**Hand-over after the visit to the switchboard builder**

The customer builds 12 kV indoor switchboards in 800 mm wide cabinets. They need an indoor withdrawable vacuum circuit breaker: a truck that is wound between a test and a service position and rolled out for maintenance. Volume is 1,500 a year.

**Network:** 50 Hz, 1,250 A, 31.5 kA for 4 s, 80 kA peak. Insulation 42 kV for one minute, 75 kV impulse. IEC 62271-100 applies. There are no fans, and heat must stay below 250 W at full current. Life is 10,000 operations.

**Fixed by the cabinet:**
- Poles 210 mm apart. Each has two round 49 mm contacts, 275 mm apart in height, the lower 280 mm above the rails. They are entered 15 to 25 mm.
- Test to service travel 200 mm.
- Wheels with 34 mm tread, 330 mm wheelbase, 652 mm over the hubs.
- A slot in each side wall for an 8 x 16 mm section, to hold the truck's front while it is wound.
- Shutters lifted by the truck's flanks.
- Winding crank with a 14 mm square, charging crank with a 10 mm hexagon.
- 58-pin control plug, 220 V AC or DC.
- While the earthing switch is closed, a ramp beside the right-hand rail pushes 18 mm inward.

**Limits:** 720 mm deep in the test position, and 150 kg, which is what their lifting trolley takes.

**Operation:** Ready to close again within 15 s at rated voltage, or by hand if the supply is lost. It must close at 85% voltage and trip at 65%. Local push buttons for both.

**Safety:** It must not be wound while closed, or while the earthing switch is closed, though the earthed truck must still roll out. It must not close between positions. People will force the crank, so 20 N m must break nothing. With the door open, no finger may reach high voltage from the front.

**Design reasoning**

**Where the drive can stand**

The cabinet fixes the contacts, so I start there. The lower contact is only 280 mm above the rails, and my drive needs a box about 434 mm high. It cannot stand under the poles, so it goes in front of them. The box is 165 mm deep from its front edge to the back wall. From the crank socket, 30 mm ahead of the beam, to the finger tips at 620 mm, the truck is 650 mm deep.

The frame is 4 mm S235 sheet with four partitions that carry the mechanism's shafts. I estimate it at 36 kg in a truck of 120 to 132 kg. In 8 mm sheet it would add another 36 kg and bring the truck to at least 156 kg, over the trolley's limit.

**Poles and current path**

A bare vacuum bottle of this size has 140 mm of smooth ceramic between its ends. I work to 20 mm of creepage per kV, which is 240 mm, so a bare bottle loses. I cast each bottle into an epoxy pole with sheds, with 10 mm of resin outside a 2 mm silicone jacket that takes up the resin's shrinkage. Poles 116 mm in diameter at 210 mm pitch leave 94 mm of air between them above their feet. An EPDM liner with ten ribs lengthens the path inside, round the insulating rod.

The contacts open 10 mm. Disc springs press them with 3,100 N a pole and give 3.5 mm of wipe. The current runs from tulip to arm, aluminium terminal, fixed stem, contacts, moving stem, stem clamp, copper foil link, and out through the lower terminal and arm. The link's section beside the rod's hole is (58 - 21) x 10 = 370 mm2, so 1,250 A makes 3.4 A/mm2. The moving stem is tighter still. Beside its tapped hole and keyways about 348 mm2 remain, or 3.6 A/mm2, over a short length.

Each tulip has 30 loose copper fingers held by four garter springs. They swivel on the arm, so the cabinet's contacts need not line up exactly. At 80 kA neighbouring arms push each other apart with 2e-7 x 80,000² / 0.21 = 6.1 kN per metre, or about 1.1 kN on a 176 mm arm.

**Closing, holding and letting go**

Closing takes about 37 J by my estimate, in some 30 ms. That is 1.2 kW, and a coil that did it directly would load the control supply heavily. I store the energy in two springs instead. Each goes from 190 N to 190 + 23.5 x 50 = 1,365 N, so the pair holds 78 J.

The contact springs put 3,100 x 93 / 87 = 3,310 N on each rocker's front pin. A plain 25 mm crank at right angles would need 249 N m to hold three of these. I let the crank and link run to within 11 degrees of a straight line, where the lever is only 4.5 mm and the torque 45 N m; the opening springs add about 5 N m. A hardened catch, propped on a half-shaft, holds that. A small turn of the half-shaft frees it, by button or by coil.

A 10 rpm gear motor charges the springs through an 11 : 25 chain. After each closing the large sprocket makes a full turn, first catching up with the camshaft and then driving it: 60 / 10 x 25 / 11 = 13.6 s. By hand, a 26 : 1 worm on the same shaft takes 59 turns of the crank. Two roller clutches of 66 N m each stop the camshaft swinging back, so the surplus stays in the springs. An oil buffer catches the main shaft on opening.

**Winding in, and three refusals**

Six tulips need about 1,200 N to push home, an estimate. That is too much for a hand push, so I use a Tr20 x 4 screw in a bronze nut: 50 turns for 200 mm, and self-locking. Two sprung tongues anchor the front beam in the cabinet's slots, and the truck moves away from it.

- **Closed breaker:** the middle rocker drives a lock 6 mm into a notched bar on the beam.
- **Between positions:** a slide, lifted 7 mm by the position bar, blocks the closing release and opens the closing coil's circuit.
- **Earthing switch closed:** the cabinet's ramp pushes a bolt through the position bar. The pushed plate's stroke lies wholly outside the tray, so the truck can still roll out.

Of these, I size the two that stop the crank for 25 N m. At 15% efficiency, collar friction included, that is 2π x 25 x 0.15 / 0.004 = 5.9 kN. On the rocker-driven lock's 8 x 5 mm of effective bearing this makes about 150 MPa. S355 gussets deepen the beam to 55 mm in the middle, and I estimate 195 MPa at their edges. A well-greased screw, with friction of 0.1, reaches about 22%, and 20 N m then already makes 6.9 kN. Both locks, their bars and the beam must be worked out for that before release.

**Making it**

At 1,500 a year the sheet parts are laser cut and folded. Tenons locate the partitions for welding, and the bearing seats are bored in line afterwards. Fingers come to 180 x 1,500 = 270,000 a year, so they are flat shapes that a blanking tool makes in one stroke. The fascia, buttons and flags are moulded in ABS, with even walls and draft. The epoxy parts are pressure gelled; the core for the rod's room has 1 degree of draft and is drawn downward. The closing and latch cams, the pawls and the steel rollers are case-hardened, and their bores are ground.

I buy the needle bearings, roller clutches, buffer, gear motor, chain, switches, counter, disc springs and control plug.

**Order of assembly**

The bottles are brazed and cast into their poles. The frame is welded and coated, and its bearings are pressed in. From the front go in the buffer, interlock slide, rockers and cranks; the main shaft is then slid through them from the side. Latch, camshaft, motor, coils and switches follow. The closing springs are hung slack, and the screws under the floor draw their anchors down and stretch them 6 mm. Then come the poles, arms and tulips, the chassis under the frame, the shields and plug, and last the front cover.

**Against the brief**

- Contact positions, 200 mm travel, wheels, tongues and both crank ends: met by dimension. Poles stand 210 mm apart, contacts 280 and 555 mm above the rails; the wheels have 34 mm tread, 330 mm wheelbase and 652 mm over the hubs; tongues are 8 x 16 mm, the square 14 mm, the hexagon 10 mm. The earthing bolt takes the ramp's 18 mm. Over its tongues the truck is 681 mm wide, for the 800 mm cabinet. The fingers touch about 9 mm behind their tips, so 15 mm of entry is enough, and 25 mm still clears the arm.
- Shutters: the side ramps have still to be tried in a cabinet.
- Depth 720 mm: met, 650 mm.
- Mass 150 kg: estimated at 120 to 132 kg; to be weighed.
- Heat 250 W: 3 x 1,250² x 45 micro-ohm = 211 W, if the joints reach that resistance. To be tested.
- Short circuit, insulation, temperature rise without fans and 10,000 operations: to be type tested to IEC 62271-100.
- Ready in 15 s: 13.6 s at the motor's rated 10 rpm, a thin margin; to be tested. Below 9.1 rpm under load it needs a faster motor. Hand charging: provided.
- Trip at 65%: I estimate 41 N from the coil against 35 N needed. Close at 85%: 33 N against 25 N. Both to be tested.
- Push buttons, 58-pin plug, 220 V AC or DC: provided.
- Interlocks: provided, to be tried in the cabinet.
- Forced crank, 20 N m: sized for 25 N m at 15% efficiency; open until the greased screw's 6.9 kN is worked out, then to be tested.
- Finger safety: an upper shield and two side wings close the opening; to be checked with the test finger.

Two more points stay open. The half-shaft must turn back over the catch while the cam dwells. I estimate 5.5 ms for that against 6.3 ms at the fastest closing, which is little margin. I gave it a light aluminium trip plate for this reason. It has to be timed on the first truck; if it comes late, the cam needs a longer dwell. The closing springs' 78 J is also modest. It is about twice the work needed, but it relies on the cam roller staying free. Closing speed must be measured through the life test, and stronger springs fitted if it drops.

design.py (build123d, millimetres) builds the pieces and their assembly, and ends with product, the parts list, where each made piece names the folder of its shop programs. Its other words: bodies: what moves as one, the first standing still; joins: how the copies of a body hold; joints: a tree, each at 0 in the pose drawn; stops: copies that meet at the end of a range; loops: pins that close a linkage; couples: gears, screws, belts and cables; followers: pushed along until they touch; rolls: how it runs on the floor; springs: their two ends; order: each copy with the way it comes from, and how far; show: about six seconds of the product at work; along: threaded on before the wire is fixed; yearly: how many are made in a year; spec: the ratings, loads, sizes and flows of such a product; drives: what moves each axis; tools: tool points with their payload; harnesses: wires and cables with their ends, holds and runs, cut to length; fills: oil, gas, sand, potting or vacuum in a vessel, not drawn. Part 1 of 8:

FILE: design.py
"""Indoor withdrawable vacuum circuit breaker, 12 kV 1250 A 31.5 kA: open, discharged, in the test position."""
import math
from collections import namedtuple

from build123d import *


X, Y, Z = (1, 0, 0), (0, 1, 0), (0, 0, 1)
LEFT, FRONT, DOWN = (-1, 0, 0), (0, -1, 0), (0, 0, -1)
CUT, ON_PLANE = Mode.SUBTRACT, (Align.CENTER, Align.CENTER, Align.MIN)


def polar(radius, angle, centre=(0, 0)):
    return (centre[0] + radius * math.cos(math.radians(angle)), centre[1] + radius * math.sin(math.radians(angle)))


def heading(a, b):
    return math.degrees(math.atan2(b[1] - a[1], b[0] - a[0])) % 360


def swung(point, angle, centre=(0, 0)):
    return polar(math.dist(centre, point), heading(centre, point) + angle, centre)


def knee(a, reach_a, b, reach_b, hand):
    """Where two links from a and b meet: left of the line from a to b (hand 1) or right of it (-1)."""
    span = math.dist(a, b)
    return polar(reach_a, heading(a, b) + hand * math.degrees(math.acos((reach_a ** 2 + span ** 2 - reach_b ** 2) / (2 * reach_a * span))), a)


def seen_from(centre, point, angle=0):
    """A point in the coordinates of a piece that stands at centre, turned by angle."""
    return polar(math.dist(centre, point), heading(centre, point) - angle)


# Points of the mechanism are (y, z); its angles turn about +x, from +y toward +z.
RUN, PRESS = 0.05, 0.03  # off or on the shaft
PLATE_T = 5  # links, lugs and ribs
END_PLAY, SHIM_T = 1.2, 0.5  # along x, wherever something spans welded plates; shims are picked at assembly, and drawn at their mean
COARSE, TAP_RUN_OUT = {3: 0.5, 4: 0.7, 5: 0.8, 6: 1, 8: 1.25, 10: 1.5, 12: 1.75, 16: 2}, 2  # pitches; the core hole runs so many past a blind thread
Spring, HOOK_ARC = namedtuple("Spring", "outer wire fitted free coils"), 220

# ---- Bought units: needle bearing, oil buffer, board standoff, flanged bushes, circlip, slotted nut
BEARING_BORE = 25  # shaft diameter, inside the needles
BEARING_OD = 32  # outside diameter, once pressed in
BEARING_L = 20  # width
BEARING_NEEDLE = 2.5  # needle diameter
BEARING_N = 26  # needles
BEARING_WALL = 1.0  # cup wall
BUFFER_D = 20  # body thread
BUFFER_PITCH = 1.5  # its pitch
BUFFER_L = 79  # body length
BUFFER_STROKE = 12.5  # stroke
BUFFER_ROD = 6.3  # rod diameter
BUFFER_CAP = 15  # button diameter
BUFFER_CH = 7  # button height
BUFFER_NUT = (24, 8)  # its lock nut: across flats, height
BACKSTOP_L = 30  # width of the roller clutch with bearings
BOARD_M = 4  # thread, major diameter
BOARD_L = 10  # length
BOARD_AF = 7  # width across flats
BOARD_DEPTH = 5.0  # thread depth from each end; half of L where it runs right through
Bush = namedtuple("Bush", "bore outer length flange thick")  # the length includes the flange
HALF_BUSH, RELEASE_BUSH, FLAG_BUSH = Bush(16, 22, 16, 28, 3), Bush(12, 18, 8, 24, 3), Bush(8, 12, 8, 16, 2)  # ISO 2795
PIVOT_BUSH, DRIVE_BUSH, ROLLER_BUSH = Bush(14, 16, 12, 22, 1), (23, 20, 10), (10, 8, 8)  # ISO 3547
ROLLER_CAGE, ROLLER_PLAY = (11, 8, 8), 0.01  # needle cage K 8 x 11 x 8, and what comes off its stud
CAM_CAGE = (18, 14, 9.8)  # needle cage K 14 x 18 x 10, at its greatest true width
CIRCLIP_GROOVE, CIRCLIP_T, CIRCLIP_BACK, CIRCLIP_LUG = 19, 1.2, 2.6, 4  # DIN 471, for a shaft of 20
KM_D, KM_FACE, KM_T, KM_SLOT, KM_PITCH = 38, 32, 7, (5, 2), 1.5  # DIN 981, KM5
CONICAL_WASHER = {8: (18, 8.4, 2), 10: (23, 10.5, 2.5), 12: (29, 13, 3)}  # DIN 6796, drawn pressed flat
THICK_WASHER = (30, 13, 6)  # DIN 7349, M12

# ---- Chassis
CHASSIS_T, CHASSIS_LOW, CHASSIS_TOP = 3, 4, 44
CHASSIS_MID, CHASSIS_UNDER = (CHASSIS_LOW + CHASSIS_TOP) / 2, CHASSIS_TOP - CHASSIS_T
BEAM_HALF, BEAM_DEPTH, BEAM_GAP, END_SLIT = 326, 30, 3, (16, 2.5)
BELLY_DEPTH, BELLY_X, BELLY_TOE = 55, (150, 270), 4  # under the frame, gussets deepen the beam's flanges for the 6 kN of a forced crank: 195 MPa at their edges
CHANNEL_HALF, CHANNEL_DEPTH, CHANNEL_T, CHANNEL_HOLE_X = 151, 22, 2, 64
TRAY_HALF, TRAY_NOSE, TRAY_REAR, TRAY_SCREW_Y, TRAY_SPARE_Y = 300, BEAM_DEPTH + BEAM_GAP, 402, 100, (122, 152)
TRAY_FRONT, TRAY_FRONT_HALF, TRAY_RELIEF = BELLY_DEPTH + BEAM_GAP, 245, 9  # between the wheels the front wall stands back
WHEEL_Y, WHEEL_Z, WHEEL_TREAD, WHEEL_WIDTH, WHEEL_BORE, WHEEL_GAP = (52, 382), 20, 34, 20, 16, 3
TONGUE_Y, TONGUE_T, TONGUE_H, TONGUE_IN, TONGUE_OUT, TONGUE_TRAVEL = 15, 8, 16, 27, 340.5, 16
GUIDE_X = (125, BEAM_HALF - CHASSIS_T)
TONGUE_PIN_X, TONGUE_SPRING = 178, Spring(22, 1.6, 48, 62, 8)  # 14 to 29 N
# Until a tongue is out, its nose stands in the way of the two posts of the lead screw's collar; it goes in while they are within 59 degrees of upright.
# With the screw run to its stop, the collar is pinned by that one of its holes which leaves them within 30
COLLAR_D, COLLAR_WINDOW, COLLAR_POST, COLLAR_HOLES, TONGUE_NOSE = 32, 10, 6, 3, 6
BOLT_D, BOLT_NECK, BOLT_HOLE, BOLT_GAP, BOLT_TRAVEL, BOLT_POCKET = 10, 7.5, 11, 1.5, 5, 5.2  # away from the tray, a bolt springs into each tongue
BOLT_X, BOLT_ENTRY, BOLT_SLEEVE_D, BOLT_GUIDE, BOLT_SPRING = 112, 26, 16, 10.2, Spring(4.5, 0.4, 20, 34, 14)  # 2.5 to 4 N
HANDLE_X, HANDLE_SPAN, HANDLE_D, HANDLE_RISE, HANDLE_BEND = 235, 90, 9, 22, 12
HANDLE_KNEE, HANDLE_REACH, HANDLE_THREAD = -4, 22, 9
HANDLE_LEGS, HANDLE_FOOT = (HANDLE_X - HANDLE_SPAN / 2, HANDLE_X + HANDLE_SPAN / 2), TONGUE_Y - TONGUE_T / 2
RACK_TRAVEL, LEAD_D, LEAD_PITCH, LEAD_SQUARE, SQUARE_TURN = 200, 20, 4, 14, 35  # left-hand Tr20 x 4
# Closing, the middle rocker drives the racking lock into a notch of the beam's lock bar; between the two positions the bar stands in its way
KEY_X, KEY_Y, KEY_W, KEY_T, KEY_BITE, KEY_PLAY, KEY_GUIDE_T = -38, 142, 16, 8, 6, (1, 0.3), 6
LOCK_BAR_Z, LOCK_NOTCH, LOCK_BAR_END = (7, 31), (KEY_W + 8, KEY_BITE + 2), KEY_Y + RACK_TRAVEL + 26  # the notch is wider than the 2.5 either way in which the breaker may close
BEARER_T, BEARER_W, BEARER_LOW, BEARER_TAB = 12, 64, 6, 28
BEARER_Y, NUT_Y, NUT_SIZE, NUT_LENGTH, NUT_SCREW_X = KEY_Y - BEARER_T // 2, KEY_Y + BEARER_T // 2, (60, 28), 24, 23
LEAD_RELIEF, LEAD_RELIEF_D, END_WASHER_T, END_THREAD = (119, 127), 15, 4, 16
LEAD_END = NUT_Y + NUT_LENGTH + RACK_TRAVEL
SOCKET_D, SOCKET_BORE, SOCKET_LENGTH, SOCKET_FLOOR, SOCKET_FLANGE, SOCKET_SCREW_X, COLLAR_PIN_Y, PUNCH_HOLE = 38, 30, 30, 10, 6, 28, 28, 8
LEAD_NOSE, LEAD_SHOULDER = 2 - SOCKET_LENGTH, -SOCKET_FLOOR - 3
LEAD_PROFILE = [(8, LEAD_NOSE), (9, LEAD_NOSE + 1), (9, LEAD_SHOULDER), (13.5, LEAD_SHOULDER), (13.5, -SOCKET_FLOOR), (LEAD_D / 2, -SOCKET_FLOOR), (LEAD_D / 2, LEAD_RELIEF[0]),
                *[(LEAD_RELIEF_D / 2, y) for y in LEAD_RELIEF], (LEAD_D / 2, LEAD_RELIEF[1]), (LEAD_D / 2, LEAD_END - 1), (LEAD_D / 2 - 1, LEAD_END)]
BAR_X, BAR_T, BAR_LOW, BAR_TOP, NOTCH_DEPTH, BAR_GUIDE_Y = 40, 6, 11, 31, 7, 88
POSITION_Y = (132, 132 + RACK_TRAVEL)  # service and test switches
POSITION_CAM_H, POSITION_CAM_TOP, POSITION_SCREW_Z, PAD_T = 4, 37, 16, 10
POSITION_CAM = [(0, -13), (1, -13), (POSITION_CAM_H, -4), (POSITION_CAM_H, 4), (1, 13), (0, 13)]
CAM_GROOVE, SWITCH_RAIL_Y = (BAR_X + BAR_T - 0.1, BAR_X + BAR_T + POSITION_CAM_H + 0.1), (POSITION_Y[0] - 22, POSITION_Y[1] + 14)
SWITCH_RAIL = [(BAR_X, CHASSIS_UNDER), (BAR_X, BAR_TOP + 1), (CAM_GROOVE[0], BAR_TOP + 1), (CAM_GROOVE[0], POSITION_CAM_TOP + 1), (CAM_GROOVE[1], POSITION_CAM_TOP + 1),
               (CAM_GROOVE[1], CHASSIS_UNDER - PAD_T), (BAR_X + 30, CHASSIS_UNDER - PAD_T), (BAR_X + 30, CHASSIS_UNDER)]
EARTH_X, EARTH_SCREW_Y, EARTH_W, EARTH_T = -150, (82, 374), 40, 6  # 114 A/mm2 in a double earth fault
# Earthing interlock: while the cabinet's earthing switch is shut, a sprung ramp beside the rail presses the earthing plate in, and with it the bolt through the position bar.
# That bars racking only: the plate's whole stroke lies outside the tray, so it slides off the ramp, and the earthed truck can be drawn out and put back.
EARTHING, EARTHING_D, EARTHING_ENDS = (280, (BAR_LOW + BAR_TOP) / 2), 10, (BAR_X + BAR_T + POSITION_CAM_H + 1, TRAY_HALF + 5)
EARTHING_TRAVEL, EARTHING_HOLE, EARTHING_GUIDE, KEEPER_X, KEEPER_L = 18, 11, 10.5, BAR_X - PLATE_T - 0.5, 160
EARTHING_SPRING, EARTHING_CLIPS = Spring(13, 1, 64, 90, 14), (210, 242)  # 11 to 19 N
EARTHING_NOSE_Y, EARTHING_NOSE_X, EARTHING_PLATE_T = (324, 358), TRAY_HALF + EARTHING_TRAVEL + 1, 4
EARTHING_FLAT, EARTHING_SEAT, EARTHING_SCREW_X = 3, (273, TRAY_HALF - CHASSIS_T), (279, 290)  # the plate lies under the bolt
EARTHING_ENTRY = EARTHING_NOSE_X - EARTHING_SEAT[1] + 1  # the plate is slid so far along the bolt's flat, out through the tray's wall
EARTHING_GUIDE_X = (EARTHING_CLIPS[0] - EARTHING_SPRING.fitted, EARTHING_CLIPS[1] - EARTHING_TRAVEL)  # right faces
CLINCH_HOLE = 8.7  # for M6 self-clinching nuts
FRAME_BOLTS = [(s * 262, y) for s in (-1, 1) for y in (95, 322)]
CHASSIS_LOOM = (-125, 120)  # the position switches' wires go up here

# ---- Frame
FRAME_T, FRAME_HALF, FRAME_LOW, FRAME_TOP = 4, 294, 48, 482
FRAME_FRONT, FRAME_BACK, FRAME_REAR, KINK_Z, DECK_Y, DECK_Z = 9, 174, 405, 272, 217.5, 115
FLOOR_Z, SIDE_X = FRAME_LOW + FRAME_T, 292
SILL_Y, SILL_T, SILL_TOP = 7, 6, 66
PARTITION_X = (-183, -51, 45, 177)  # left faces
BAY = PARTITION_X[1] - PARTITION_X[0] - FRAME_T  # the second and the fourth bay are alike
# Tenons locate partitions, rocker bearers and spring lugs in floor and back, to 0.2 along x; they are plug welded
TENON_L, TENON_PLAY, FLOOR_TENONS, ROOF_TENON, WALL_TENON, SLOPE_TENON = 20, 0.2, (40, 190), 110, 300, 190
BACK_LINE = [(FRAME_FRONT, FRAME_TOP - 2), (FRAME_BACK - 2, FRAME_TOP - 2), (FRAME_BACK - 2, KINK_Z), (DECK_Y - 2, DECK_Z - 2), (FRAME_REAR - 2, DECK_Z - 2), (FRAME_REAR - 2, FLOOR_Z)]
SLOPE_WAY = heading(*BACK_LINE[2:4]) + 90  # out through the back's slope
LIFT_HOLE, LOOM_HOLE, ROD_HOLE_Z, BACK_SLOT_Z = (136, 446), (150, 452), 90, 432
SPARE_HOLES, SPARE_PORT = [(108, 226), (34, 250), (34, 204)], (42, 192)  # in the left side
RIGHT_SPARE_HOLES = [(49, 447), (49, 338)]
ACCESSORY_PORT, ACCESSORY_HOLE, LOWER_PORT, LOWER_HOLE = (63, 213), (38, 217), (48, 83), (43, 63)  # in the first partition; the second has the first of them
LARGE_CAP, SMALL_CAP = 46, 18  # holes under the caps
BOSS_D, SHAFT_D, PARTITION_END = 42, BEARING_BORE, 255
BEARING_SEAT = BEARING_OD - PRESS  # N6, for the drawn cups
BOSS_X, CAM_BOSS_X = (-185, -65, 43, 163), (42, 161)  # left faces, on the main shaft and on the camshaft

# ---- Covers
COVER_T, COVER_HALF, COVER_FLANGE_Z = 1.5, 296, (68, 455)
COVER_Y = SILL_Y - COVER_T
COVER_SCREW_X, COVER_SCREW_Z, TAB_X, TAB_Y = 277, 59, 268, 20
FASCIA_W, FASCIA_H, FASCIA_Z, FASCIA_T, FASCIA_FIELD, FASCIA_WALL = 374, 422, 270, 8, 7, 2.5
FASCIA_SCREWS = [(s * 172, z) for s in (-1, 1) for z in (76, 320, 464)]
FASCIA_RIBS, FASCIA_RIB_T = (110, 180, 246, 291, 368, 440), 1.4  # they stand on the cover
WINDOWS, COUNTER_WINDOW = [(0, 403), (111, 403)], (0, 346)
BUTTON_X, BUTTON_Z, BUTTON_D, BUTTON_TRAVEL, BUTTON_TIP, STEM_D = 70, 268.5, 30, 6, 29.2, 8
WELL_FLOOR, BUTTON_SPRING = (12, 14), Spring(14, 0.9, 13, 20, 3.5)  # 6 to 11 N
STEM_SEAT, STEM_SPIGOT, PANE_T, PANE_LAP = 5, 5, 1.5, 4
WINDOW_SIZE, COUNTER_WINDOW_SIZE = (35, 24), (20, 10)
BEZEL_H, BEZELS = 1.6, [*[(w, 67, 50, 9) for w in WINDOWS], (COUNTER_WINDOW, 44, 28, 12)]  # middle, width, height, corner
BUTTON_FIELD_H, BUTTON_FIELD = 0.8, ((0, BUTTON_Z), 246, 96, 18)
RIB_X, RIB_LENGTH, RIB_PITCH, RIBS = 151, 52, 6.5, 8
LOOPS = [(-27, 162, 56, 70), (27, 119, 134, 46), (77, 142, 90, 46), (129, 160, 44, 38), (99, 98, 52, 34)]  # raised rings: middle, width, height
LABELS = [(-115, 141, 82, 117), (-128, 372, 53, 86)]  # sunk fields
SHIELD_T, SHIELD_HALF, SHIELD_Y, SHIELD_TOP, SHIELD_REAR = 2, 319, 73, 629, 104
SHIELD_SCREWS = [(s * 306, z) for s in (-1, 1) for z in (504, 615)]
WING_FRONT, WING_Z, WING_SCREWS = 21, (70, 625), [(87, 113), (87, 412)]
FIN_X, FIN_W, FIN_FRONT, FIN_Z, FIN_TAB_TOP = 260, 32, -10, (502, 623), 638
RAMP_X, RAMP_Y, RAMP_Z, RAMP_T, RAMP_LENGTH, RAMP_H, RAMP_FLANGE = 299, 255, 117, 3, 180, 74, 23
RAMP_HOLES_Y, RAMP_HOLE_DZ = (276, 346), 16
ELBOW_X, ELBOW_Y, ELBOW_RISE, ELBOW_LENGTH, ELBOW_DOWN, ELBOW_SPIGOT, ELBOW_SCREWS = -147, 38, 24, 57, 31, 34.5, [(10, -16), (10, 16)]
CONDUIT_D, CONDUIT_CORE, CONDUIT_BORE, CONDUIT_PITCH, CONDUIT_GRIP = 34.5, 30, 28, 6, 12
CONDUIT_LOW, CONDUIT_BEND, CONDUIT_HIGH, CONDUIT_SWEEP, CONDUIT_FALL, CONDUIT_LENGTH = 73, 60, 12, 800, 11, 492
CONDUIT_LEAN, PLUG_W, PLUG_PIVOT = 10, 56, (111, -23)

# ---- Poles: heights as they stand in the breaker
POLE_X, POLE_Y, POLE_D, POLE_SHOULDER, DOME_D = (-210, 0, 210), 322, 116, 546, 84
ARM_Z = (283, 283 + 275)
POLE_FOOT, POLE_REAR, POLE_BLEND = (120, 130, 45), 62, (290, 375)
POLE_SCREWS = [(sx * 47, sy * 52) for sx in (-1, 1) for sy in (-1, 1)]
SHED_PITCH, LOWER_SHEDS, UPPER_SHEDS = 16, (166, 5), (448, 3)  # first height, count
CAVITY_R, CAVITY_TOP, CAVITY_DRAFT, CAVITY_NECK, INSERT_D, INSERT_L = 50, 343, 1, 20, 16, 28
LINER_Z, LINER_T, LINER_BOND, LINER_RIB, LINER_RIBS, LINER_PITCH = (120, 244), 2, 0.05, (5, 3), 10, 9  # its ribs make 250 of creepage from the lower terminal to the deck
LINER_RIB_Z = [sum(LINER_Z) / 2 + (k - (LINER_RIBS - 1) / 2) * LINER_PITCH for k in range(LINER_RIBS)]
TERMINAL_D, TERMINAL_FACE, UPPER_SEAT, LOWER_SEAT, LOWER_NOSE, NOSE_COVER = 56, 90, 538, 274, 27, 3
WELL_CAP_D, WELL_CAP_Z, WELL_CAP_ROOM = 33, (576, 589), (20, 7)  # the room is for the screw's head
UPPER_NOSE, TERMINAL_GRIP, TERMINAL_WELL, STEM_HEAD_D, END_CUP_D, GUIDE_D = -23, 22, 31, 38, 87, 30
UPPER_SEAT_END, LOWER_SEAT_END = 22, CAVITY_R + 8
GAP, WIPE = 10, 3.5
BOTTLE_D, BOTTLE_BORE, BOTTLE_Z, JACKET_T, END_CUP_H, END_CUP_T = 92, 80, (365, 505), 2, 12, 1.5
BOTTLE_LOW, BOTTLE_HIGH = BOTTLE_Z[0] - END_CUP_H, BOTTLE_Z[1] + END_CUP_H
RIDGE_D, RIDGE_H, ARC_SHIELD_Z, SHIELD_SHEET, SHIELD_PLAY, SHIELD_BEAD, SHIELD_CURL = 74, 8, (402, 480), 1, 0.8, 2.5, 240  # the play lets the shield grow in the furnace
CONTACT_Z, CONTACT_D, CONTACT_T, CONTACT_CUP_H, CONTACT_SLOTS = 440, 56, 4, 18, 6
SLOT_SAW, SLOT_W, SLOT_SLANT, SLOT_CENTRE = 50, 1.5, 22, (36, 13.5)
CONDUCTOR_D, STEM_COLLAR_D, STEM_FOOT, BELLOWS_TOP, BELLOWS_D, BELLOWS_BORE = 25, 34, 310, 398, 46, 34
STEM_CONE, STEM_TAPER, STEM_THREAD, CLAMP_D, STUD_ANCHOR, STUD_SHANK, STUD_TOP = 18, 1 / 5, 28, 42, 32, 17, 334  # the rod's stud, at 35 N m, draws the stem's cone into the clamp
KEYWAY_W, KEYWAY_FLOOR, KEYWAY_LENGTH, GUIDE_FLANGE, GUIDE_HEXAGON, GUIDE_LENGTH = 6, 10, 62, 3, 46, 16
LINK_W, LINK_EYE, LINK_T, LINK_SEAT, LINK_SCREWS = 46, 58, 10, 308, [(-12, 36), (12, 36)]
LINK_ENDS, LINK_KNEE, LINK_BEND, LINK_FOIL = (20, 47), -18, (LINK_SEAT - LOWER_SEAT) / 2, 0.2
STUD_SHOULDER = LINK_SEAT - LINK_T - THICK_WASHER[2] - CONICAL_WASHER[12][2]
Cup = namedtuple("Cup", "outer high thick radius hole")  # drawn, its bottom on z = 0
END_CUP, BELLOWS_SHIELD = Cup(END_CUP_D, END_CUP_H, END_CUP_T, 3, GUIDE_D), Cup(55, 17, SHIELD_SHEET, 3, CONDUCTOR_D)
ARC_SHIELD = Cup(RIDGE_D - SHIELD_PLAY, ARC_SHIELD_Z[1] - ARC_SHIELD_Z[0], SHIELD_SHEET, 8, 52)
ROD_Z, ROD_SHED_D, ROD_SHEDS = (133, 252), 72, (146, 6)
SPRING_CUP_D, SPRING_CUP_Z, CUP_NUT_D, CUP_NUT_H, STACK_Z, DISCS = 42, (123, 193), 36, 10, (139, 179), 18
CUP_THREAD_END, CUP_COLLAR_END, CUP_COLLAR_D, CUP_HEXAGON = SPRING_CUP_Z[0] + 7.5, SPRING_CUP_Z[0] + 8, 46, 41  # the rod is tightened by this hexagon
PLUNGER_D, TANG_T, TANG_LENGTH, CUP_NUT_PITCH = 20, 9.6, 15, 1.5
PLUNGER_FOOT, PLUNGER_HEXAGON, PLUNGER_THREAD, EYE_PITCH, EYE_NUT_H = 100, (17, 10), 21, 1.25, 6  # the plunger is turned on its eye bolt to set the wipe
SETTING_WINDOW, SETTING_WINDOW_Z = (70, 28), 83  # for the spanners
ARM_D, ARM_BORE, ARM_LENGTH, ARM_FLOOR = 49, 31, 176, 18
COMB_T, COMB_ROOT, COMB_PLAY, COMB_NOTCH, RING_AT, RING_BORE, FINGER_ARCH, FINGER_FOLLOW = 1.5, 30.5, 0.4, 2.4, 26, 55, 28, 1  # comb and ring ride in the fingers, so the tulip swivels on its arm
SLEEVE_D, BELL_D, BELL_FROM, SLEEVE_LENGTH, SLEEVE_DRAFT = 68, 96, 155, 197, 0.5
FINGERS, FINGER_T, FINGER_FROM, FINGER_LENGTH, FINGER_BACK = 30, 4, 162, 46, 37  # tulip for a fixed contact of 49
GARTERS, GARTER_CORD = (6, 13, 33, 40), 5
HEEL_GROOVE, HEEL_DEPTH = (FINGER_FROM + 2, FINGER_FROM + 9), 0.8  # the sprung fingers snap into this groove of the arm

# ---- Main shaft and pole linkage
MAIN, ROCKER = (142, 170), (229, 81)
PIN_D, CRANK_T = 10, 20
LINK_X = CRANK_T / 2 + 0.25  # inner faces of a pair of links
PAIR, CLOSE_PAIR = (-LINK_X - PLATE_T, LINK_X), (-2 * PLATE_T, PLATE_T)  # left faces of two links, and of the two plates between them
LONG_GRIP, SHORT_GRIP = LINK_X + PLATE_T + 0.1, CRANK_T / 2 + 0.1  # half the room between a pin's head and its clip
BEARER_X, BEARER_TENON = 2 * PLATE_T + END_PLAY / 2, ROCKER[0] + 4  # inner faces of a rocker's bearers
BEARER_PAIR, ROCKER_GRIP, ANCHOR_GRIP = (-BEARER_X - PLATE_T, BEARER_X), BEARER_X + PLATE_T + END_PLAY / 2, 2 * PLATE_T + END_PLAY / 2
HUB_R, HUB_BORE, STUD_GRIP, ROLLER_GRIP = 20, SHAFT_D + 0.03, 3.7, 8.3
ROCKER_FRONT, ROCKER_REAR = ROCKER[0] - MAIN[0], POLE_Y - ROCKER[0]
ROCKER_TILT = math.degrees(math.atan((GAP + WIPE) / 2 / ROCKER_REAR))
ROD_PIN = (POLE_Y, ROCKER[1] - (GAP + WIPE) / 2)
EYE_THREAD = (ROD_PIN[1] + TANG_LENGTH + 2, PLUNGER_FOOT + PLUNGER_THREAD - 5)
POLE_CRANK, POLE_LINK = 25, 70.6
ROCKER_PIN = polar(ROCKER_FRONT, 180 - ROCKER_TILT, ROCKER)
CRANK_PIN = knee(MAIN, POLE_CRANK, ROCKER_PIN, POLE_LINK, -1)
MAIN_SWING = heading(MAIN, knee(MAIN, POLE_CRANK, polar(ROCKER_FRONT, 180 + ROCKER_TILT, ROCKER), POLE_LINK, -1)) - heading(MAIN, CRANK_PIN)
MAIN_ENDS, SHAFT_EDGE, SHAFT_NUT_X, SPACER_NECK, SPACER_COLLAR = (-245, 224), 0.5, -236.5, 27.5, 7.5
SPACER_LENGTH = POLE_X[0] - CRANK_T / 2 - SHAFT_NUT_X
SHAFT_THREAD_END = SHAFT_NUT_X + 2 * KM_PITCH
ROCKER_RIVETS, HORN_Y, HORN_TOP = [(-51, 0), (-28, 0)], 198, 148  # the opening spring hangs on the front rivet's spacer
OPENING_SPRING = Spring(30, 5, 113, 102.5, 10.5)  # 400 N open, 690 N shut, and then 860 MPa in its hooks
OPENING_FOOT = polar(ROCKER_RIVETS[0][0], -ROCKER_TILT, ROCKER)
OPENING_HEAD = polar(OPENING_SPRING.fitted - PIN_D - OPENING_SPRING.wire, 90, OPENING_FOOT)
# The buffer lies under the main shaft, and takes the last 8.7 degrees of its swing: the contacts have then parted by 6.4 of 10
BUFFER_X, BUFFER_REACH, BUFFER_TRAVEL, BUFFER_CROWN, BUFFER_ARM_T, BUFFER_BRACKET_T = -76.5, 76, 11.5, 30, 20, 12
# The blow is 230 N m. The arm's slit hub, its screw at 35 kN, grips the shaft with 290 N m; the cross pin sets its angle, and backs the grip
BUFFER_HUB_R, BUFFER_LUG, BUFFER_SLIT, BUFFER_SCREW, BUFFER_SCREW_AT = 25, 31, 2, 10, 20
BUFFER_PAD, BUFFER_ARM_BACK = (16, 44, 56), 8  # the arm's stop face: before the shaft, and from and to under it
BUFFER_NOSE = swung((BUFFER_CROWN, -BUFFER_REACH), -math.degrees(math.asin(BUFFER_TRAVEL / 2 / BUFFER_REACH)))  # the crown's centre; at half stroke it bears right under the shaft
BUFFER_Y, BUFFER_Z, BUFFER_STOP = MAIN[0] + BUFFER_NOSE[0] - BUFFER_CROWN, MAIN[1] - BUFFER_REACH, MAIN[0] - BUFFER_PAD[0]
OVERLIFT, OVERTRAVEL, STOP_LUG_T = 2.5, 3.5, 10  # the cam lifts the main shaft so far past its latch, and the stop lug stands so far past it
LATCH_PLAY, ROCKER_END = 0.3, heading(knee(swung(CRANK_PIN, MAIN_SWING + OVERTRAVEL, MAIN), POLE_LINK, ROCKER, ROCKER_FRONT, -1), ROCKER)
PLUNGER_TRAVEL = ROCKER[1] + ROCKER_REAR * math.tan(math.radians(ROCKER_END)) - ROD_PIN[1]
KEY_STROKE, KEY_TRAVEL = [ROCKER_PIN[1] - polar(ROCKER_FRONT, 180 + tilt, ROCKER)[1] for tilt in (ROCKER_TILT, ROCKER_END)]  # to the latch, and to the stop

# ---- Trip latch
HALF_SHAFT, HALF_D, HALF_ENDS, TRIP_SWING = (48, 250), HALF_BUSH.bore, (-215, -39), 17
HALF_FLAT, FLAT_W, FLATS_X = 6, 17, (-202, -157, -125, -BUTTON_X)  # the last takes the trip plate, the others the plates of further releases
HALF_REST = 5  # with the breaker open, the half-shaft leans on the catch so far from its tripped end
CATCH, CATCH_X, CATCH_T, LATCH_X = (122, 228), -111.5, 8, -103
LATCH_R, LATCH_STEP, LATCH_FLOOR, LATCH_CREST, LATCH_ANGLE, ROLLER_D = 40, 7.2, 9.5, 1.5, 150, 16  # the floor lets the catch fall 3 degrees past the half shaft, further than it rebounds
# The roller's 1350 N pass 8.5 from the catch's axle, and leave 110 N on the half shaft: the trip coil needs 35 N, and has 41 or more at 65% of its voltage
CATCH_ROLLER = polar(LATCH_R + ROLLER_D / 2, LATCH_ANGLE, MAIN)
CATCH_SEAT, CATCH_LOW = [knee(MAIN, LATCH_R - deep + ROLLER_D / 2, CATCH, math.dist(CATCH, CATCH_ROLLER), 1) for deep in (LATCH_STEP, LATCH_FLOOR)]
CATCH_SWING, CATCH_FALL = [heading(CATCH, roller) - heading(CATCH, CATCH_ROLLER) for roller in (CATCH_SEAT, CATCH_LOW)]
CATCH_WAY, CATCH_TAIL = heading(CATCH, HALF_SHAFT), math.dist(CATCH, HALF_SHAFT) - 0.3
CATCH_POST = polar(45, CATCH_WAY + 7, CATCH)
AXLE_D, TUBE_D, AXLE_SCREW, NOTCH_ROOM, SLOT_PLAY, TUBE_END = PIVOT_BUSH.bore, 20, 8, 2, 0.5, PIVOT_BUSH.thick + END_PLAY / 2
HALF_CLIPS = (PARTITION_X[0] - HALF_BUSH.thick - 1.45, PARTITION_X[1] + FRAME_T + HALF_BUSH.thick + END_PLAY)
STRAP_T = 3  # the bent plates and brackets of the releases
TRIP_W, TRIP_TOP, TRIP_TOE, TRIP_TAIL, TRIP_POST = 16, 36, (-26, -12), (28, 14, 28), (20, 21)  # about the half shaft; the tail's end, lower and upper edge
TRIP_STUD_D, TRIP_STUD_H, TRIP_STUD_Z, TRIP_TAIL_X = 12, 4.7, 18, TRIP_W / 2 + 2 * STRAP_T - BUTTON_X
TRIP_STOP_Y, TRIP_STOP_SCREWS, ADJUSTER = 25, [(42, 276), (36, 266)], (-65, 281)  # the adjusting screw sets how far the half shaft overlaps the catch
ADJUSTER_TIP = HALF_SHAFT[0] - (HALF_FLAT + STRAP_T) / math.cos(math.radians(TRIP_SWING - HALF_REST)) - (ADJUSTER[1] + 1.6 - HALF_SHAFT[1]) * math.tan(math.radians(TRIP_SWING - HALF_REST))

# ---- Closing drive
CAMSHAFT, CHARGED = (68, 308), 187  # the camshaft turns about -x, and stands charged 7 degrees past dead centre
LEVER, LEVER_LENGTH, CAM_ROLLER_D, CAM_X, CAM_T = (143, 268), 56, 24, 100, 8
DRIVE_CRANK, DRIVE_ANGLE, DRIVE_LINK, DRIVE_LINK_W = 42, 153, 88, 21
DRIVE_PIN = polar(DRIVE_CRANK, DRIVE_ANGLE, MAIN)
CAM_ROLLER = knee(LEVER, LEVER_LENGTH, DRIVE_PIN, DRIVE_LINK, -1)
# The cam's turn, and the main shaft's pace there: the contacts close at 0.8 m/s and their springs are pressed slowly.
# The cam then dwells up to its nose. That leaves the half shaft 7.4 ms to turn over the catch, and 6.3 if nothing were lost to friction
CAM_PACE, CAM_NOSE = [(191, 0), (203, 0.7), (220, 0.65), (240, 0.38), (278, 0.44), (293, 0)], 344
SPRING_X, SPRING_CRANK, SPRING_CRANK_X, SPRING_CRANK_T, ANCHOR = (0, 233), 25, (26.5, 191.5), 15, (42, 71)
ANCHOR_W, ANCHOR_SLOT, ANCHOR_FOOT, ANCHOR_POCKET, ANCHOR_SCREW_Y, ANCHOR_SINK = 20, 10, 9, 12, 22, (5.5, 11.2)
ANCHOR_SCREWS = [(x, ANCHOR[0] + s * ANCHOR_SCREW_Y) for x in SPRING_X for s in (-1, 1)]  # they draw the anchor down onto the floor, and so stretch the spring
SPRING_REST = heading(CAMSHAFT, ANCHOR)
SPRING_PIN, CRANK_REACH = polar(SPRING_CRANK, SPRING_REST, CAMSHAFT), SPRING_CRANK_X[0] - SPRING_X[0]
HANGER_BUSH, CRANK_PIN_D, SPRING_WAY, SPRING_SPAN = Bush(PIN_D, 14, 9.6, 18, 2.3), 16, heading(ANCHOR, SPRING_PIN), math.dist(ANCHOR, SPRING_PIN)
CLOSING_R, CLOSING_WIRE, CLOSING_TURNS, CLOSING_TENSION, CLOSING_STRETCH = 21, 7.5, 16, 50, 6  # initial tension in N; 23.5 N/mm, 190 N as fitted, 1370 N charged, 78 J in the pair
END_COILS, BODY_COILS = (3, 10), (CLOSING_TURNS, CLOSING_WIRE + CLOSING_STRETCH / CLOSING_TURNS)  # turns and pitch, as fitted
CLOSING_COILS = (END_COILS, BODY_COILS, END_COILS)
CLOSING_LENGTH = sum(turns * pitch for turns, pitch in CLOSING_COILS)
FIRST_COIL = (SPRING_SPAN - CLOSING_LENGTH) / 2  # from the pin
HANGER_EYE, HANGER_W, HANGER_HOLE = 15, 59, 8.2
HANGER_HOLES = [(FIRST_COIL + (k + 0.5) * END_COILS[1] / 2, -CLOSING_R * (-1) ** k) for k in range(4)]
CHAIN_X, CHAIN_PITCH, CHAIN_ROLLER, CHAIN_LINKS, TEETH, TOOTH_W = 131, 12.7, 8.51, 40, (25, 11), 7.2  # 08B-1
SPROCKET_HUB_X, BUSH_D, DOG_PIN_SEAT = CHAIN_X + TOOTH_W / 2 - 15, 28, 7.98
DRIVE_SHAFT, DRIVE_D, DRIVE_FROM, MOTOR_PIN_X, SPROCKET_PIN_X = (53, 172), 20, 89, 99, 118
DRIVE_JOURNAL, DRIVE_SHOULDER, DRIVE_FILLET, DRIVE_SOCKET = DRIVE_D - 0.02, 110, 1, 19
LARGE_SPROCKET, SMALL_SPROCKET = (TEETH[0], 2 * HUB_R, SPROCKET_HUB_X - CHAIN_X, BUSH_D - PRESS), (TEETH[1], 30, DRIVE_SHOULDER + DRIVE_FILLET - CHAIN_X, DRIVE_D)  # teeth, hub, its end, bore
WHEEL_X, WHEEL_T, WHEEL_R, WHEEL_HUB, WHEEL_HUB_X = 148, 12, 42, 36, 135  # drive wheel
PAWL_R, PAWL_ANGLE, DOG_PIN_R, DOG_PIN_LAG, PAWL_T, PAWL_SPRING = 26, 204, 38, 62, 10, Spring(5, 0.4, 10, 13, 5)
HUMP, HUMP_T, HUMP_STEP = (19, -23), 3.5, ((-10, -8.5), (40, -3.5))  # the hump is thinned, so that the sprocket's pin passes the lifted pawl
PAWL_PIVOT, DOG_PIN = polar(PAWL_R, PAWL_ANGLE, CAMSHAFT), polar(DOG_PIN_R, PAWL_ANGLE + DOG_PIN_LAG, CAMSHAFT)
PAWL_X, PAWL_GRIP, PAWL_SEAT, PAWL_SPRING_WAY = WHEEL_X - PAWL_T - 0.15, PAWL_T + 0.3, WHEEL_HUB / 2 - 3, PAWL_ANGLE + 35
PAWL_WAY, LIMIT_ROD = heading(PAWL_PIVOT, DOG_PIN), polar(48, 46, CAMSHAFT)
RELEASE, RELEASE_D, RELEASE_ENDS, RELEASE_SWING, RELEASE_FLAT, RELEASE_PAWL_X, DOG_X = (37, 250), RELEASE_BUSH.bore, (36, 188), 17, 4, 160.5, 36
RELEASE_FLANGE, DOG_JOURNAL, DOG_T, DOG_W, DOG_REACH = PARTITION_X[3] + FRAME_T + RELEASE_BUSH.thick, 17, 8, 10, 27
RELEASE_CLIPS = (RELEASE_FLANGE - RELEASE_BUSH.length - 1.4, RELEASE_FLANGE + 0.15)  # either side of one bush; the other end floats
STOP_R, CLOSE_PLATE_SEAT = 32, (BUTTON_X - 11.1, BUTTON_X + 11.1)
STOP_CHARGED = polar(STOP_R, heading(CAMSHAFT, RELEASE) + math.degrees(math.acos(STOP_R / math.dist(CAMSHAFT, RELEASE))), CAMSHAFT)
STOP_ROLLER = swung(STOP_CHARGED, CHARGED, CAMSHAFT)
LOCK_X, LOCK_TAB, LOCK_TAB_X, LOCK_Z, LOCK_DROP = CAM_X + CLOSE_PAIR[0] - STRAP_T - 0.3, (33.5, 40.5), 62, 275, 4.5  # the reclosing lock
LOCK_CLIP, LOCK_SWING = LOCK_X - CIRCLIP_T - 0.3, math.degrees(LOCK_DROP / (LEVER[0] - RELEASE[0]))
MOTOR_SCREWS, GEARBOX_W, CHAIN_SETTING = [(24, 80), (24, 186), (78, 80), (78, 186)], 35, 2  # motor and worm box slide in slots to set the chain
WORM_X, WORM_Z, WORM_MODULE, WORM_PITCH_D, WORM_TEETH, WORM_WHEEL_W = 160, 200, 1.5, 17, 26, 16
WORM_LEAD, WORM_CREST, WORM_ROOT = math.pi * WORM_MODULE, WORM_PITCH_D + 2 * WORM_MODULE, WORM_PITCH_D - 2.5 * WORM_MODULE
THREAD_PLAY, WORM_BACKLASH, WORM_ANGLE, HEXAGON, HEXAGON_LENGTH = 0.1, 0.26, 40, 10, 9
WORM_BOX_X, WORM_BOX_HALF, WORM_SHOULDER, CLUTCH_D = 141.5, 35, 20, 26
BOX_COVER_D, BOX_COVER_BORE, BOX_COVER_T = 47, 32, 6  # the drive shaft runs in the box's bush and in the wheel's hub, and the hub in this cover
BUSH_SCREW_Y, BUSH_GROOVE_D, BUSH_GROOVE_W = -28, 17.6, 5.2  # a set screw in the bush's groove takes the worm's thrust
WHEEL_ROOM, WHEEL_ROOM_FLOOR = 45, WORM_X - WORM_WHEEL_W / 2 - 0.3 - WORM_BOX_X
WORM_BOX_SCREWS = [(DRIVE_SHAFT[0] + s * 28, z) for s in (-1, 1) for z in (149, 179)]
SLIDE_X, SLIDE_Y, SLIDE_W, SLIDE_STUDS, SLIDE_PLAY, SLIDE_POST = 41.6, 100, 16, (66, 194), 0.8, (114, 158)
GATE_W, GATE_GAP, GATE_CLEAR, SLIDE_NECK = 8, 0.5, 1.2, ((49, 66), (200, 214), (228, 245))  # the neck's leg, lower and upper arm pass the solenoid's screws

# ---- Closing and trip solenoids: the yoke's nose lies on z = 0, its back looks along -y
YOKE_T, YOKE_W, YOKE_L, YOKE_BACK, YOKE_LIP, YOKE_HOLES = 4, 34, 62, 19, 13, [(-7, -11), (7, -11), (0, -29), (-7, -46), (7, -46)]  # the back, and the screws' tips in it, stand 2.2 off the winding
CORE_D, CORE_GUIDE, CORE_SPIGOT, CORE_COLLAR, CORE_FACE, ARMATURE_END, PUSH_PIN_D, PUSH_PIN_SEAT = 14, 14.25, 9, 7, -14, -104, 6, 12
PIN_COLLAR_D, PIN_COLLAR_T, CONE_MOUTH, CONE_FLOOR, CONE_DEPTH, CONE_GAP = 7, 1.2, 13, 7.6, 6, 0.2  # conical poles: 30 N at rest, 70 N pulled in
COIL_D, COIL_NOSE, COIL_STROKE, ARMATURE_SPRING = 25.6, 23, 13, Spring(16.6, 1, 38, 52, 10)  # 3 to 6 N
CLOSE_COIL, BRACKET_Y, BRACKET_Z, BRACKET_SCREWS = (PARTITION_X[2] + FRAME_T + YOKE_BACK, 60, 216), 8, (164, 202), [(32, 174), (32, 192)]
TRIP_COIL, BRACKET_SINK = (-76, BRACKET_Y + YOKE_T + YOKE_BACK, 203.4), (4.5, 9)
CLOSE_COIL_SCREWS = [(CLOSE_COIL[1] - z, CLOSE_COIL[2] + x) for x, z in YOKE_HOLES[:2]]
BRACKET_HOLES = [(x + dx, BRACKET_Y, TRIP_COIL[2] + dz) for x in (TRIP_COIL[0], *FLATS_X[1:3]) for dx, dz in YOKE_HOLES[:3]]  # two more places, for overcurrent releases

# ---- Indicators and switches
FLAG_SHAFT, FLAG_D, FLAG_HOLE, FLAG_ENDS, FLAG_R, FLAG_W, FLAG_HUB, FLAG_X, FLAG_FACE = (90, 403), FLAG_BUSH.bore, 8.2, (-55, 187), 80, 50, 20, (-28.5, 86), (170, 208)
FLAG_TAIL, CHARGE_FLAG_SET, CHARGE_SWING = polar(62, 6), -18, 12.5
FLAG_CLIPS = (FLAG_X[0] - 0.85, FLAG_X[0] + FLAG_HUB + 0.1, PARTITION_X[3] + FRAME_T + FLAG_BUSH.thick + 0.1)  # the last and the paddle hold the shaft by its one bush; the other end floats
COUNTER_TIP = polar(FLAG_R - 0.25, FLAG_FACE[1] - 0.15, FLAG_SHAFT)  # the state flag's lower edge works the counter
SIGNAL_CRANK, SIGNAL_T, SIGNAL_X = 26, 8, (-193.5, -40.5)
SIGNAL_PIN = polar(SIGNAL_CRANK, 160, MAIN)
FLAG_PIN = (FLAG_SHAFT[0] + FLAG_TAIL[0], FLAG_SHAFT[1] + FLAG_TAIL[1])
AUX, AUX_LEVER, AUX_ANGLE = (55, 362), 20, 165
AUX_PIN, AUX_SCREWS = polar(AUX_LEVER, AUX_ANGLE, AUX), [polar(18, a, AUX) for a in (120, 300)]
DROP_CAM_X, DROP_CAM_T, DROP_CAM_R, DROP_AT = 73, 8, 40, CHARGED - 3
FEELER_TIP, FEELER_POST, DROP_PIN_ANGLE = polar(DROP_CAM_R, 145, CAMSHAFT), polar(24, 0, FLAG_SHAFT), 170
MICRO_T, MICRO_HOLES, MICRO_PLUNGER, MICRO_FREE, MICRO_PRESS, MICRO_TRAVEL = 10.3, [(-11.1, 5.15), (11.1, -5.15)], 6.3, 10.75, 1.8, 2.2  # size V3; it switches at 1.2
PADDLE_TOP, PADDLE_W, BARRIER_T, BARRIER_SIZE = 7, 28, 1, (44, 40)
PADDLE = [(8, PADDLE_TOP, 4), (-44, PADDLE_TOP, 1), (-44, PADDLE_TOP - 4, 1), (-6, -8, 4), (8, -8, 4)]
CHARGE_SWITCH = (60, FLAG_SHAFT[1] + PADDLE_TOP + MICRO_FREE - MICRO_PRESS)
CHARGE_SWITCH_SCREWS = [(CHARGE_SWITCH[0] - u, CHARGE_SWITCH[1] - v) for u, v in MICRO_HOLES]
HOME_SWITCH = (123, 235)  # in the closing circuit; the interlock slide presses it in the test and the service position
HOME_SWITCH_SCREWS = [(HOME_SWITCH[0] + u, HOME_SWITCH[1] + v) for u, v in MICRO_HOLES]
HOME_STUD = (HOME_SWITCH[0] + MICRO_PLUNGER, HOME_SWITCH[1] + MICRO_FREE - MICRO_PRESS + TRIP_STUD_D / 2)
POSITION_SWITCHES = [(BAR_X + BAR_T + POSITION_CAM_H + MICRO_FREE - MICRO_PRESS, y - MICRO_PLUNGER) for y in POSITION_Y]

POSITION_SCREWS = [(x - v, y + u) for x, y in POSITION_SWITCHES for u, v in MICRO_HOLES]
COUNTER_BACK, COUNTER_SCREW_X, COUNTER_BRACKET_SCREWS = 34, 9, [(20, 340), (20, 352)]
BOARD_CORNER, BOARD_SIZE, BOARD_SCREWS = (24, 255), (92, 200), [(34, 445), (34, 265), (106, 350)]
BASE_T, BASE_LIP, BASE_Y, BASE_Z = 1.5, 14, (18, 118), (243, 462)
BOARD_FOOT = FRAME_T + BASE_T - SIDE_X
BOARD_T, BOARD_PLUG_Y, BOARD_PLUG_Z = 1.6, 86, 280  # the lowest pin of the row of plugs
RAIL_Z, RAIL_SCREW_Y = 389, (26, 138)
RETURN_SPRING, POST_D, POST_NECK, POST_REACH, SHORT_POST_REACH = Spring(7, 0.8, 52, 35, 28), 4, 3, 20, 12  # 10 N as fitted
TRIP_SPRING = Spring(7, 0.8, 88, 52, 48)  # 13 to 12 N: it resets the half shaft, with its aluminium plate, in 5.5 ms
CATCH_SPRING, CATCH_SPRING_X, CATCH_POST_D, PILLAR_D = Spring(13, 2, 85, 66, 22), CATCH_X + POST_REACH, 5, 10  # 105 N: the catch falls in while the cam dwells
CATCH_ANCHOR = polar(CATCH_SPRING.fitted - POST_NECK - CATCH_SPRING.wire, 270, CATCH_POST)
# Return springs: which, its plane, the post in what moves, and the way to the post in the frame
RELEASE_TAIL = 22
RETURNS = {"release": (RETURN_SPRING, RELEASE_PAWL_X + SHORT_POST_REACH, polar(RELEASE_TAIL, 270, RELEASE), 0),
           "trip": (TRIP_SPRING, TRIP_TAIL_X - SHORT_POST_REACH, (HALF_SHAFT[0] + TRIP_POST[0], HALF_SHAFT[1] + TRIP_POST[1]), 90),
           "feeler": (RETURN_SPRING, 63, FEELER_POST, 90), "slide": (RETURN_SPRING, SLIDE_X + STRAP_T - SHORT_POST_REACH, SLIDE_POST, 270)}
POSTS = {name: polar(kind.fitted - POST_NECK - kind.wire, way, post) for name, (kind, _, post, way) in RETURNS.items()}
RELEASE_STOP = (RELEASE[0] + 7, RELEASE[1] - 14)

# ---- Wiring
GROMMET_HOLE, GROMMET_BORE, GROMMET_OD, GROMMET_LIP, MOUNT_W, MOUNT_H = 30, 24, 37, 2.2, 19, 5
WAFERS, WAFER_FIRST, WAFER_PITCH, AUX_TABS, TAB_LENGTH = 8, 15, 8, (28, 56), 9
MICRO_TABS = {"common": (-9, -11.45), "break": (17.4, 4.5), "make": (17.4, -1.5)}
WALL_Y, ROOF_Z, INLET_X, EARTH_POINT = FRAME_BACK - FRAME_T, FRAME_TOP - FRAME_T, ELBOW_X + ELBOW_DOWN, (70, 450)
MOTOR_CAN, MOTOR_D = (51, 100), 64

# Cross pins: place along x and angle
MAIN_PINS = [*[(x, heading(MAIN, CRANK_PIN) - 90) for x in POLE_X], (CAM_X, DRIVE_ANGLE - 90), (LATCH_X + 7.5, LATCH_ANGLE + 60)]
SIGNAL_PINS = [(x + SIGNAL_T / 2, heading(MAIN, SIGNAL_PIN) - 70) for x in SIGNAL_X]
CAM_PINS = [*[(x + SPRING_CRANK_T / 2, SPRING_REST - 90) for x in SPRING_CRANK_X], (CAM_X + 11, 180), (WHEEL_HUB_X + 6.5, PAWL_WAY + 180)]
RELEASE_PINS = [(DOG_X + 4, 120), (RELEASE_PAWL_X + 4, 150)]
FLAG_PINS = [(DROP_CAM_X + DROP_CAM_T / 2, 110), (FLAG_X[1] + 12, 90 + CHARGE_FLAG_SET), (PARTITION_X[3] - 16.5, 90)]


# ======== Places and sketches
def side(x, at=(0, 0), angle=0):
    """The place of a flat piece of the mechanism: its Z runs along +x from x, its X points along angle."""
    return Location(Plane((x, *at), x_dir=(0, *polar(1, angle)), z_dir=X))


def aim(at, way, x_dir=None):
    """The place of a round piece: its Z runs along way."""
    return Location(Plane(at, x_dir=x_dir, z_dir=way))


def radial(x, centre, angle, start):
    """The place of a pin or spring that lies along angle, from start beyond centre."""
    return aim((x, *polar(start, angle, centre)), (0, *polar(1, angle)), X)


def slung(x, post, angle, wrap):
    """The place of an extension spring whose first loop lies round a post; wrap is the post's diameter and one wire."""
    return radial(x, post, angle, -wrap / 2) * Rot(0, 0, 90)


def across(y):
    """The plane (x, z) at y; it faces the front."""
    return Plane.XZ.offset(-y)


def outline(*corners):
    """A face through corners (x, y) or (x, y, radius)."""
    points, ends, edges = [Vector(*c[:2]) for c in corners], [], []
    for k, corner in enumerate(corners):
        here = points[k]
        if len(corner) < 3 or not corner[2]:
            ends.append((here, None, here))
            continue
        back, on = (points[k - 1] - here).normalized(), (points[(k + 1) % len(points)] - here).normalized()
        half = math.radians(back.get_angle(on)) / 2
        run = corner[2] / math.tan(half)
        ends.append((here + back * run, here + (back + on).normalized() * corner[2] * (1 / math.sin(half) - 1), here + on * run))
    for k, (first, middle, last) in enumerate(ends):
        if (first - ends[k - 1][2]).length > 1e-6:
            edges.append(Edge.make_line(ends[k - 1][2], first))
        if middle is not None:
            edges.append(Edge.make_three_point_arc(first, middle, last))
    face = Face(Wire(edges))
    return face if face.normal_at().Z > 0 else -face


def sheet_side(line, t, hand, radius):
    """The corners of the left (hand 1) or right side of a sheet that is bent along its middle line."""
    ways = [heading(a, b) for a, b in zip(line, line[1:])]
    corners = [polar(t / 2, ways[0] + 90 * hand, line[0])]
    for point, before, after in zip(line[1:], ways, ways[1:]):
        turn = (after - before + 180) % 360 - 180
        corners.append((*polar(t / 2 / math.cos(math.radians(turn / 2)), before + turn / 2 + 90 * hand, point), radius if turn * hand > 0 else radius + t))
    return corners + [polar(t / 2, ways[-1] + 90 * hand, line[-1])]


def folded(t, *line, radius=None):
    """The section of a bent sheet; the inside radius is one thickness unless given."""
    return outline(*sheet_side(line, t, 1, radius or t), *sheet_side(line, t, -1, radius or t)[::-1])


def half_section(*corners):
    """The half section (r, z) of a round piece."""
    return Plane.XZ * outline(*corners)


def stepped(start, *steps, edge=0.5):
    """The half section of a shaft from z = start through steps (diameter, to z), with its ends broken."""
    corners, z = [], start
    for d, to in steps:
        corners += [(d / 2, z), (d / 2, to)]
        z = to
    if edge:
        (r0, _), (r1, _) = corners[0], corners[-1]
        corners = [(r0 - edge, start), (r0, start + edge), *corners[1:-1], (r1, z - edge), (r1 - edge, z)]
    return half_section((0, start), *corners, (0, z))


def groove_width(lead, angle, past):
    """Of a thread's groove, so far (on the diameter) from the pitch line toward its mouth; each flank stands back by half the play."""
    return lead / 2 + THREAD_PLAY + past * math.tan(math.radians(angle / 2))


def helical_groove(pitch_d, lead, angle, floor_d, mouth_d, left=False):
    """One turn of a thread's groove, from +X at z = 0."""
    gap = half_section(*[(d / 2, s * groove_width(lead, angle, d - pitch_d) / 2) for d, s in ((floor_d, -1), (mouth_d, -1), (mouth_d, 1), (floor_d, 1))])
    return Solid.sweep(gap, Wire([Edge.make_helix(lead, lead, pitch_d / 2, lefthand=left)]), is_frenet=True)


def crank_outline(hub, length, tip):
    """Two circles, hub at the origin and tip along X, with their tangents."""
    lean = math.degrees(math.acos((hub - tip) / length))
    a, b, c, d = polar(hub, lean), polar(hub, -lean), polar(tip, -lean, (length, 0)), polar(tip, lean, (length, 0))
    return Face(Wire([Edge.make_three_point_arc(a, (-hub, 0), b), Edge.make_line(b, c), Edge.make_three_point_arc(c, (length + tip, 0), d), Edge.make_line(d, a)]))


def holes(d, *points):
    """Round holes in the sketch in hand."""
    with Locations(*(points or [(0, 0)])):
        Circle(d / 2, mode=CUT)


def upright_slots(d, play, *points):
    """Slots along Y in the sketch in hand."""
    with Locations(*points):
        SlotCenterToCenter(play, d, rotation=90, mode=CUT)


def round_inside(sketch, radius):
    """Gives the inside corners of the sketch in hand a cutter's radius."""
    face = sketch.face()
    fillet([v for v in face.outer_wire().vertices() if sum(face.is_inside(polar(0.1, a, (v.X, v.Y))) for a in range(1, 360, 3)) > 61], radius)


def drill(d, depth, way, *points):
    """Holes in the piece in hand, from each point along way."""
    add([Solid.make_cylinder(d / 2, depth, Plane(p, z_dir=way)) for p in points], mode=CUT)


def blind_hole(*steps):
    """The room of a hole along z through steps (diameter, to depth), with the drill's point."""
    corners = [c for (d, to), (_, start) in zip(steps, [(0, 0), *steps]) for c in ((d / 2, start), (d / 2, to))]
    return Solid.revolve(half_section((0, 0), *corners, (0, steps[-1][1] + 0.3 * steps[-1][0])), 360, Axis.Z)


def tap(d, depth, way, *points, fine=None):
    """Blind threads in the piece in hand."""
    pitch = fine or COARSE[d]
    add([aim(p, way) * blind_hole((d, depth), (d - pitch, depth + TAP_RUN_OUT * pitch)) for p in points], mode=CUT)


def cross_hole(d, z, angle, reach=60):
    """A pin hole through the Z axis of the piece in hand."""
    drill(d, 2 * reach, (*polar(1, angle), 0), (*polar(-reach, angle), z))


def block(x0, x1, y0, y1, z0, z1, mode=Mode.ADD):
    with Locations(((x0 + x1) / 2, (y0 + y1) / 2, (z0 + z1) / 2)):
        Box(abs(x1 - x0), abs(y1 - y0), abs(z1 - z0), mode=mode)


def ring(outer, inner, length, start=0):
    with BuildPart() as piece:
        with BuildSketch(Plane.XY.offset(start)):
            Circle(outer / 2)
            holes(inner)
        extrude(amount=length)
    return piece.part


def coil(spring):
    return ring(spring.outer, spring.outer - 2 * spring.wire, spring.fitted)


def hooked(spring):
    """An extension spring, drawn over its length: to the middle of the wire in either loop. The loops lie in the plane XZ."""
    r = (spring.outer - spring.wire) / 2
    with BuildPart() as piece:
        add(ring(spring.outer, spring.outer - 2 * spring.wire, spring.fitted - 4 * r, 2 * r))
        for middle, way in ((r, -1), (spring.fitted - r, 1)):
            with BuildLine(Plane.XZ):
                Line((r, middle - way * r), (r, middle))
                CenterArc((0, middle), r, 0, way * HOOK_ARC)
            with BuildSketch(Plane((r, 0, middle - way * r))):
                Circle(0.49 * spring.wire)
            sweep()
        Box(2 * spring.outer, 2 * spring.outer, spring.fitted, align=ON_PLANE, mode=Mode.INTERSECT)
    return piece.part
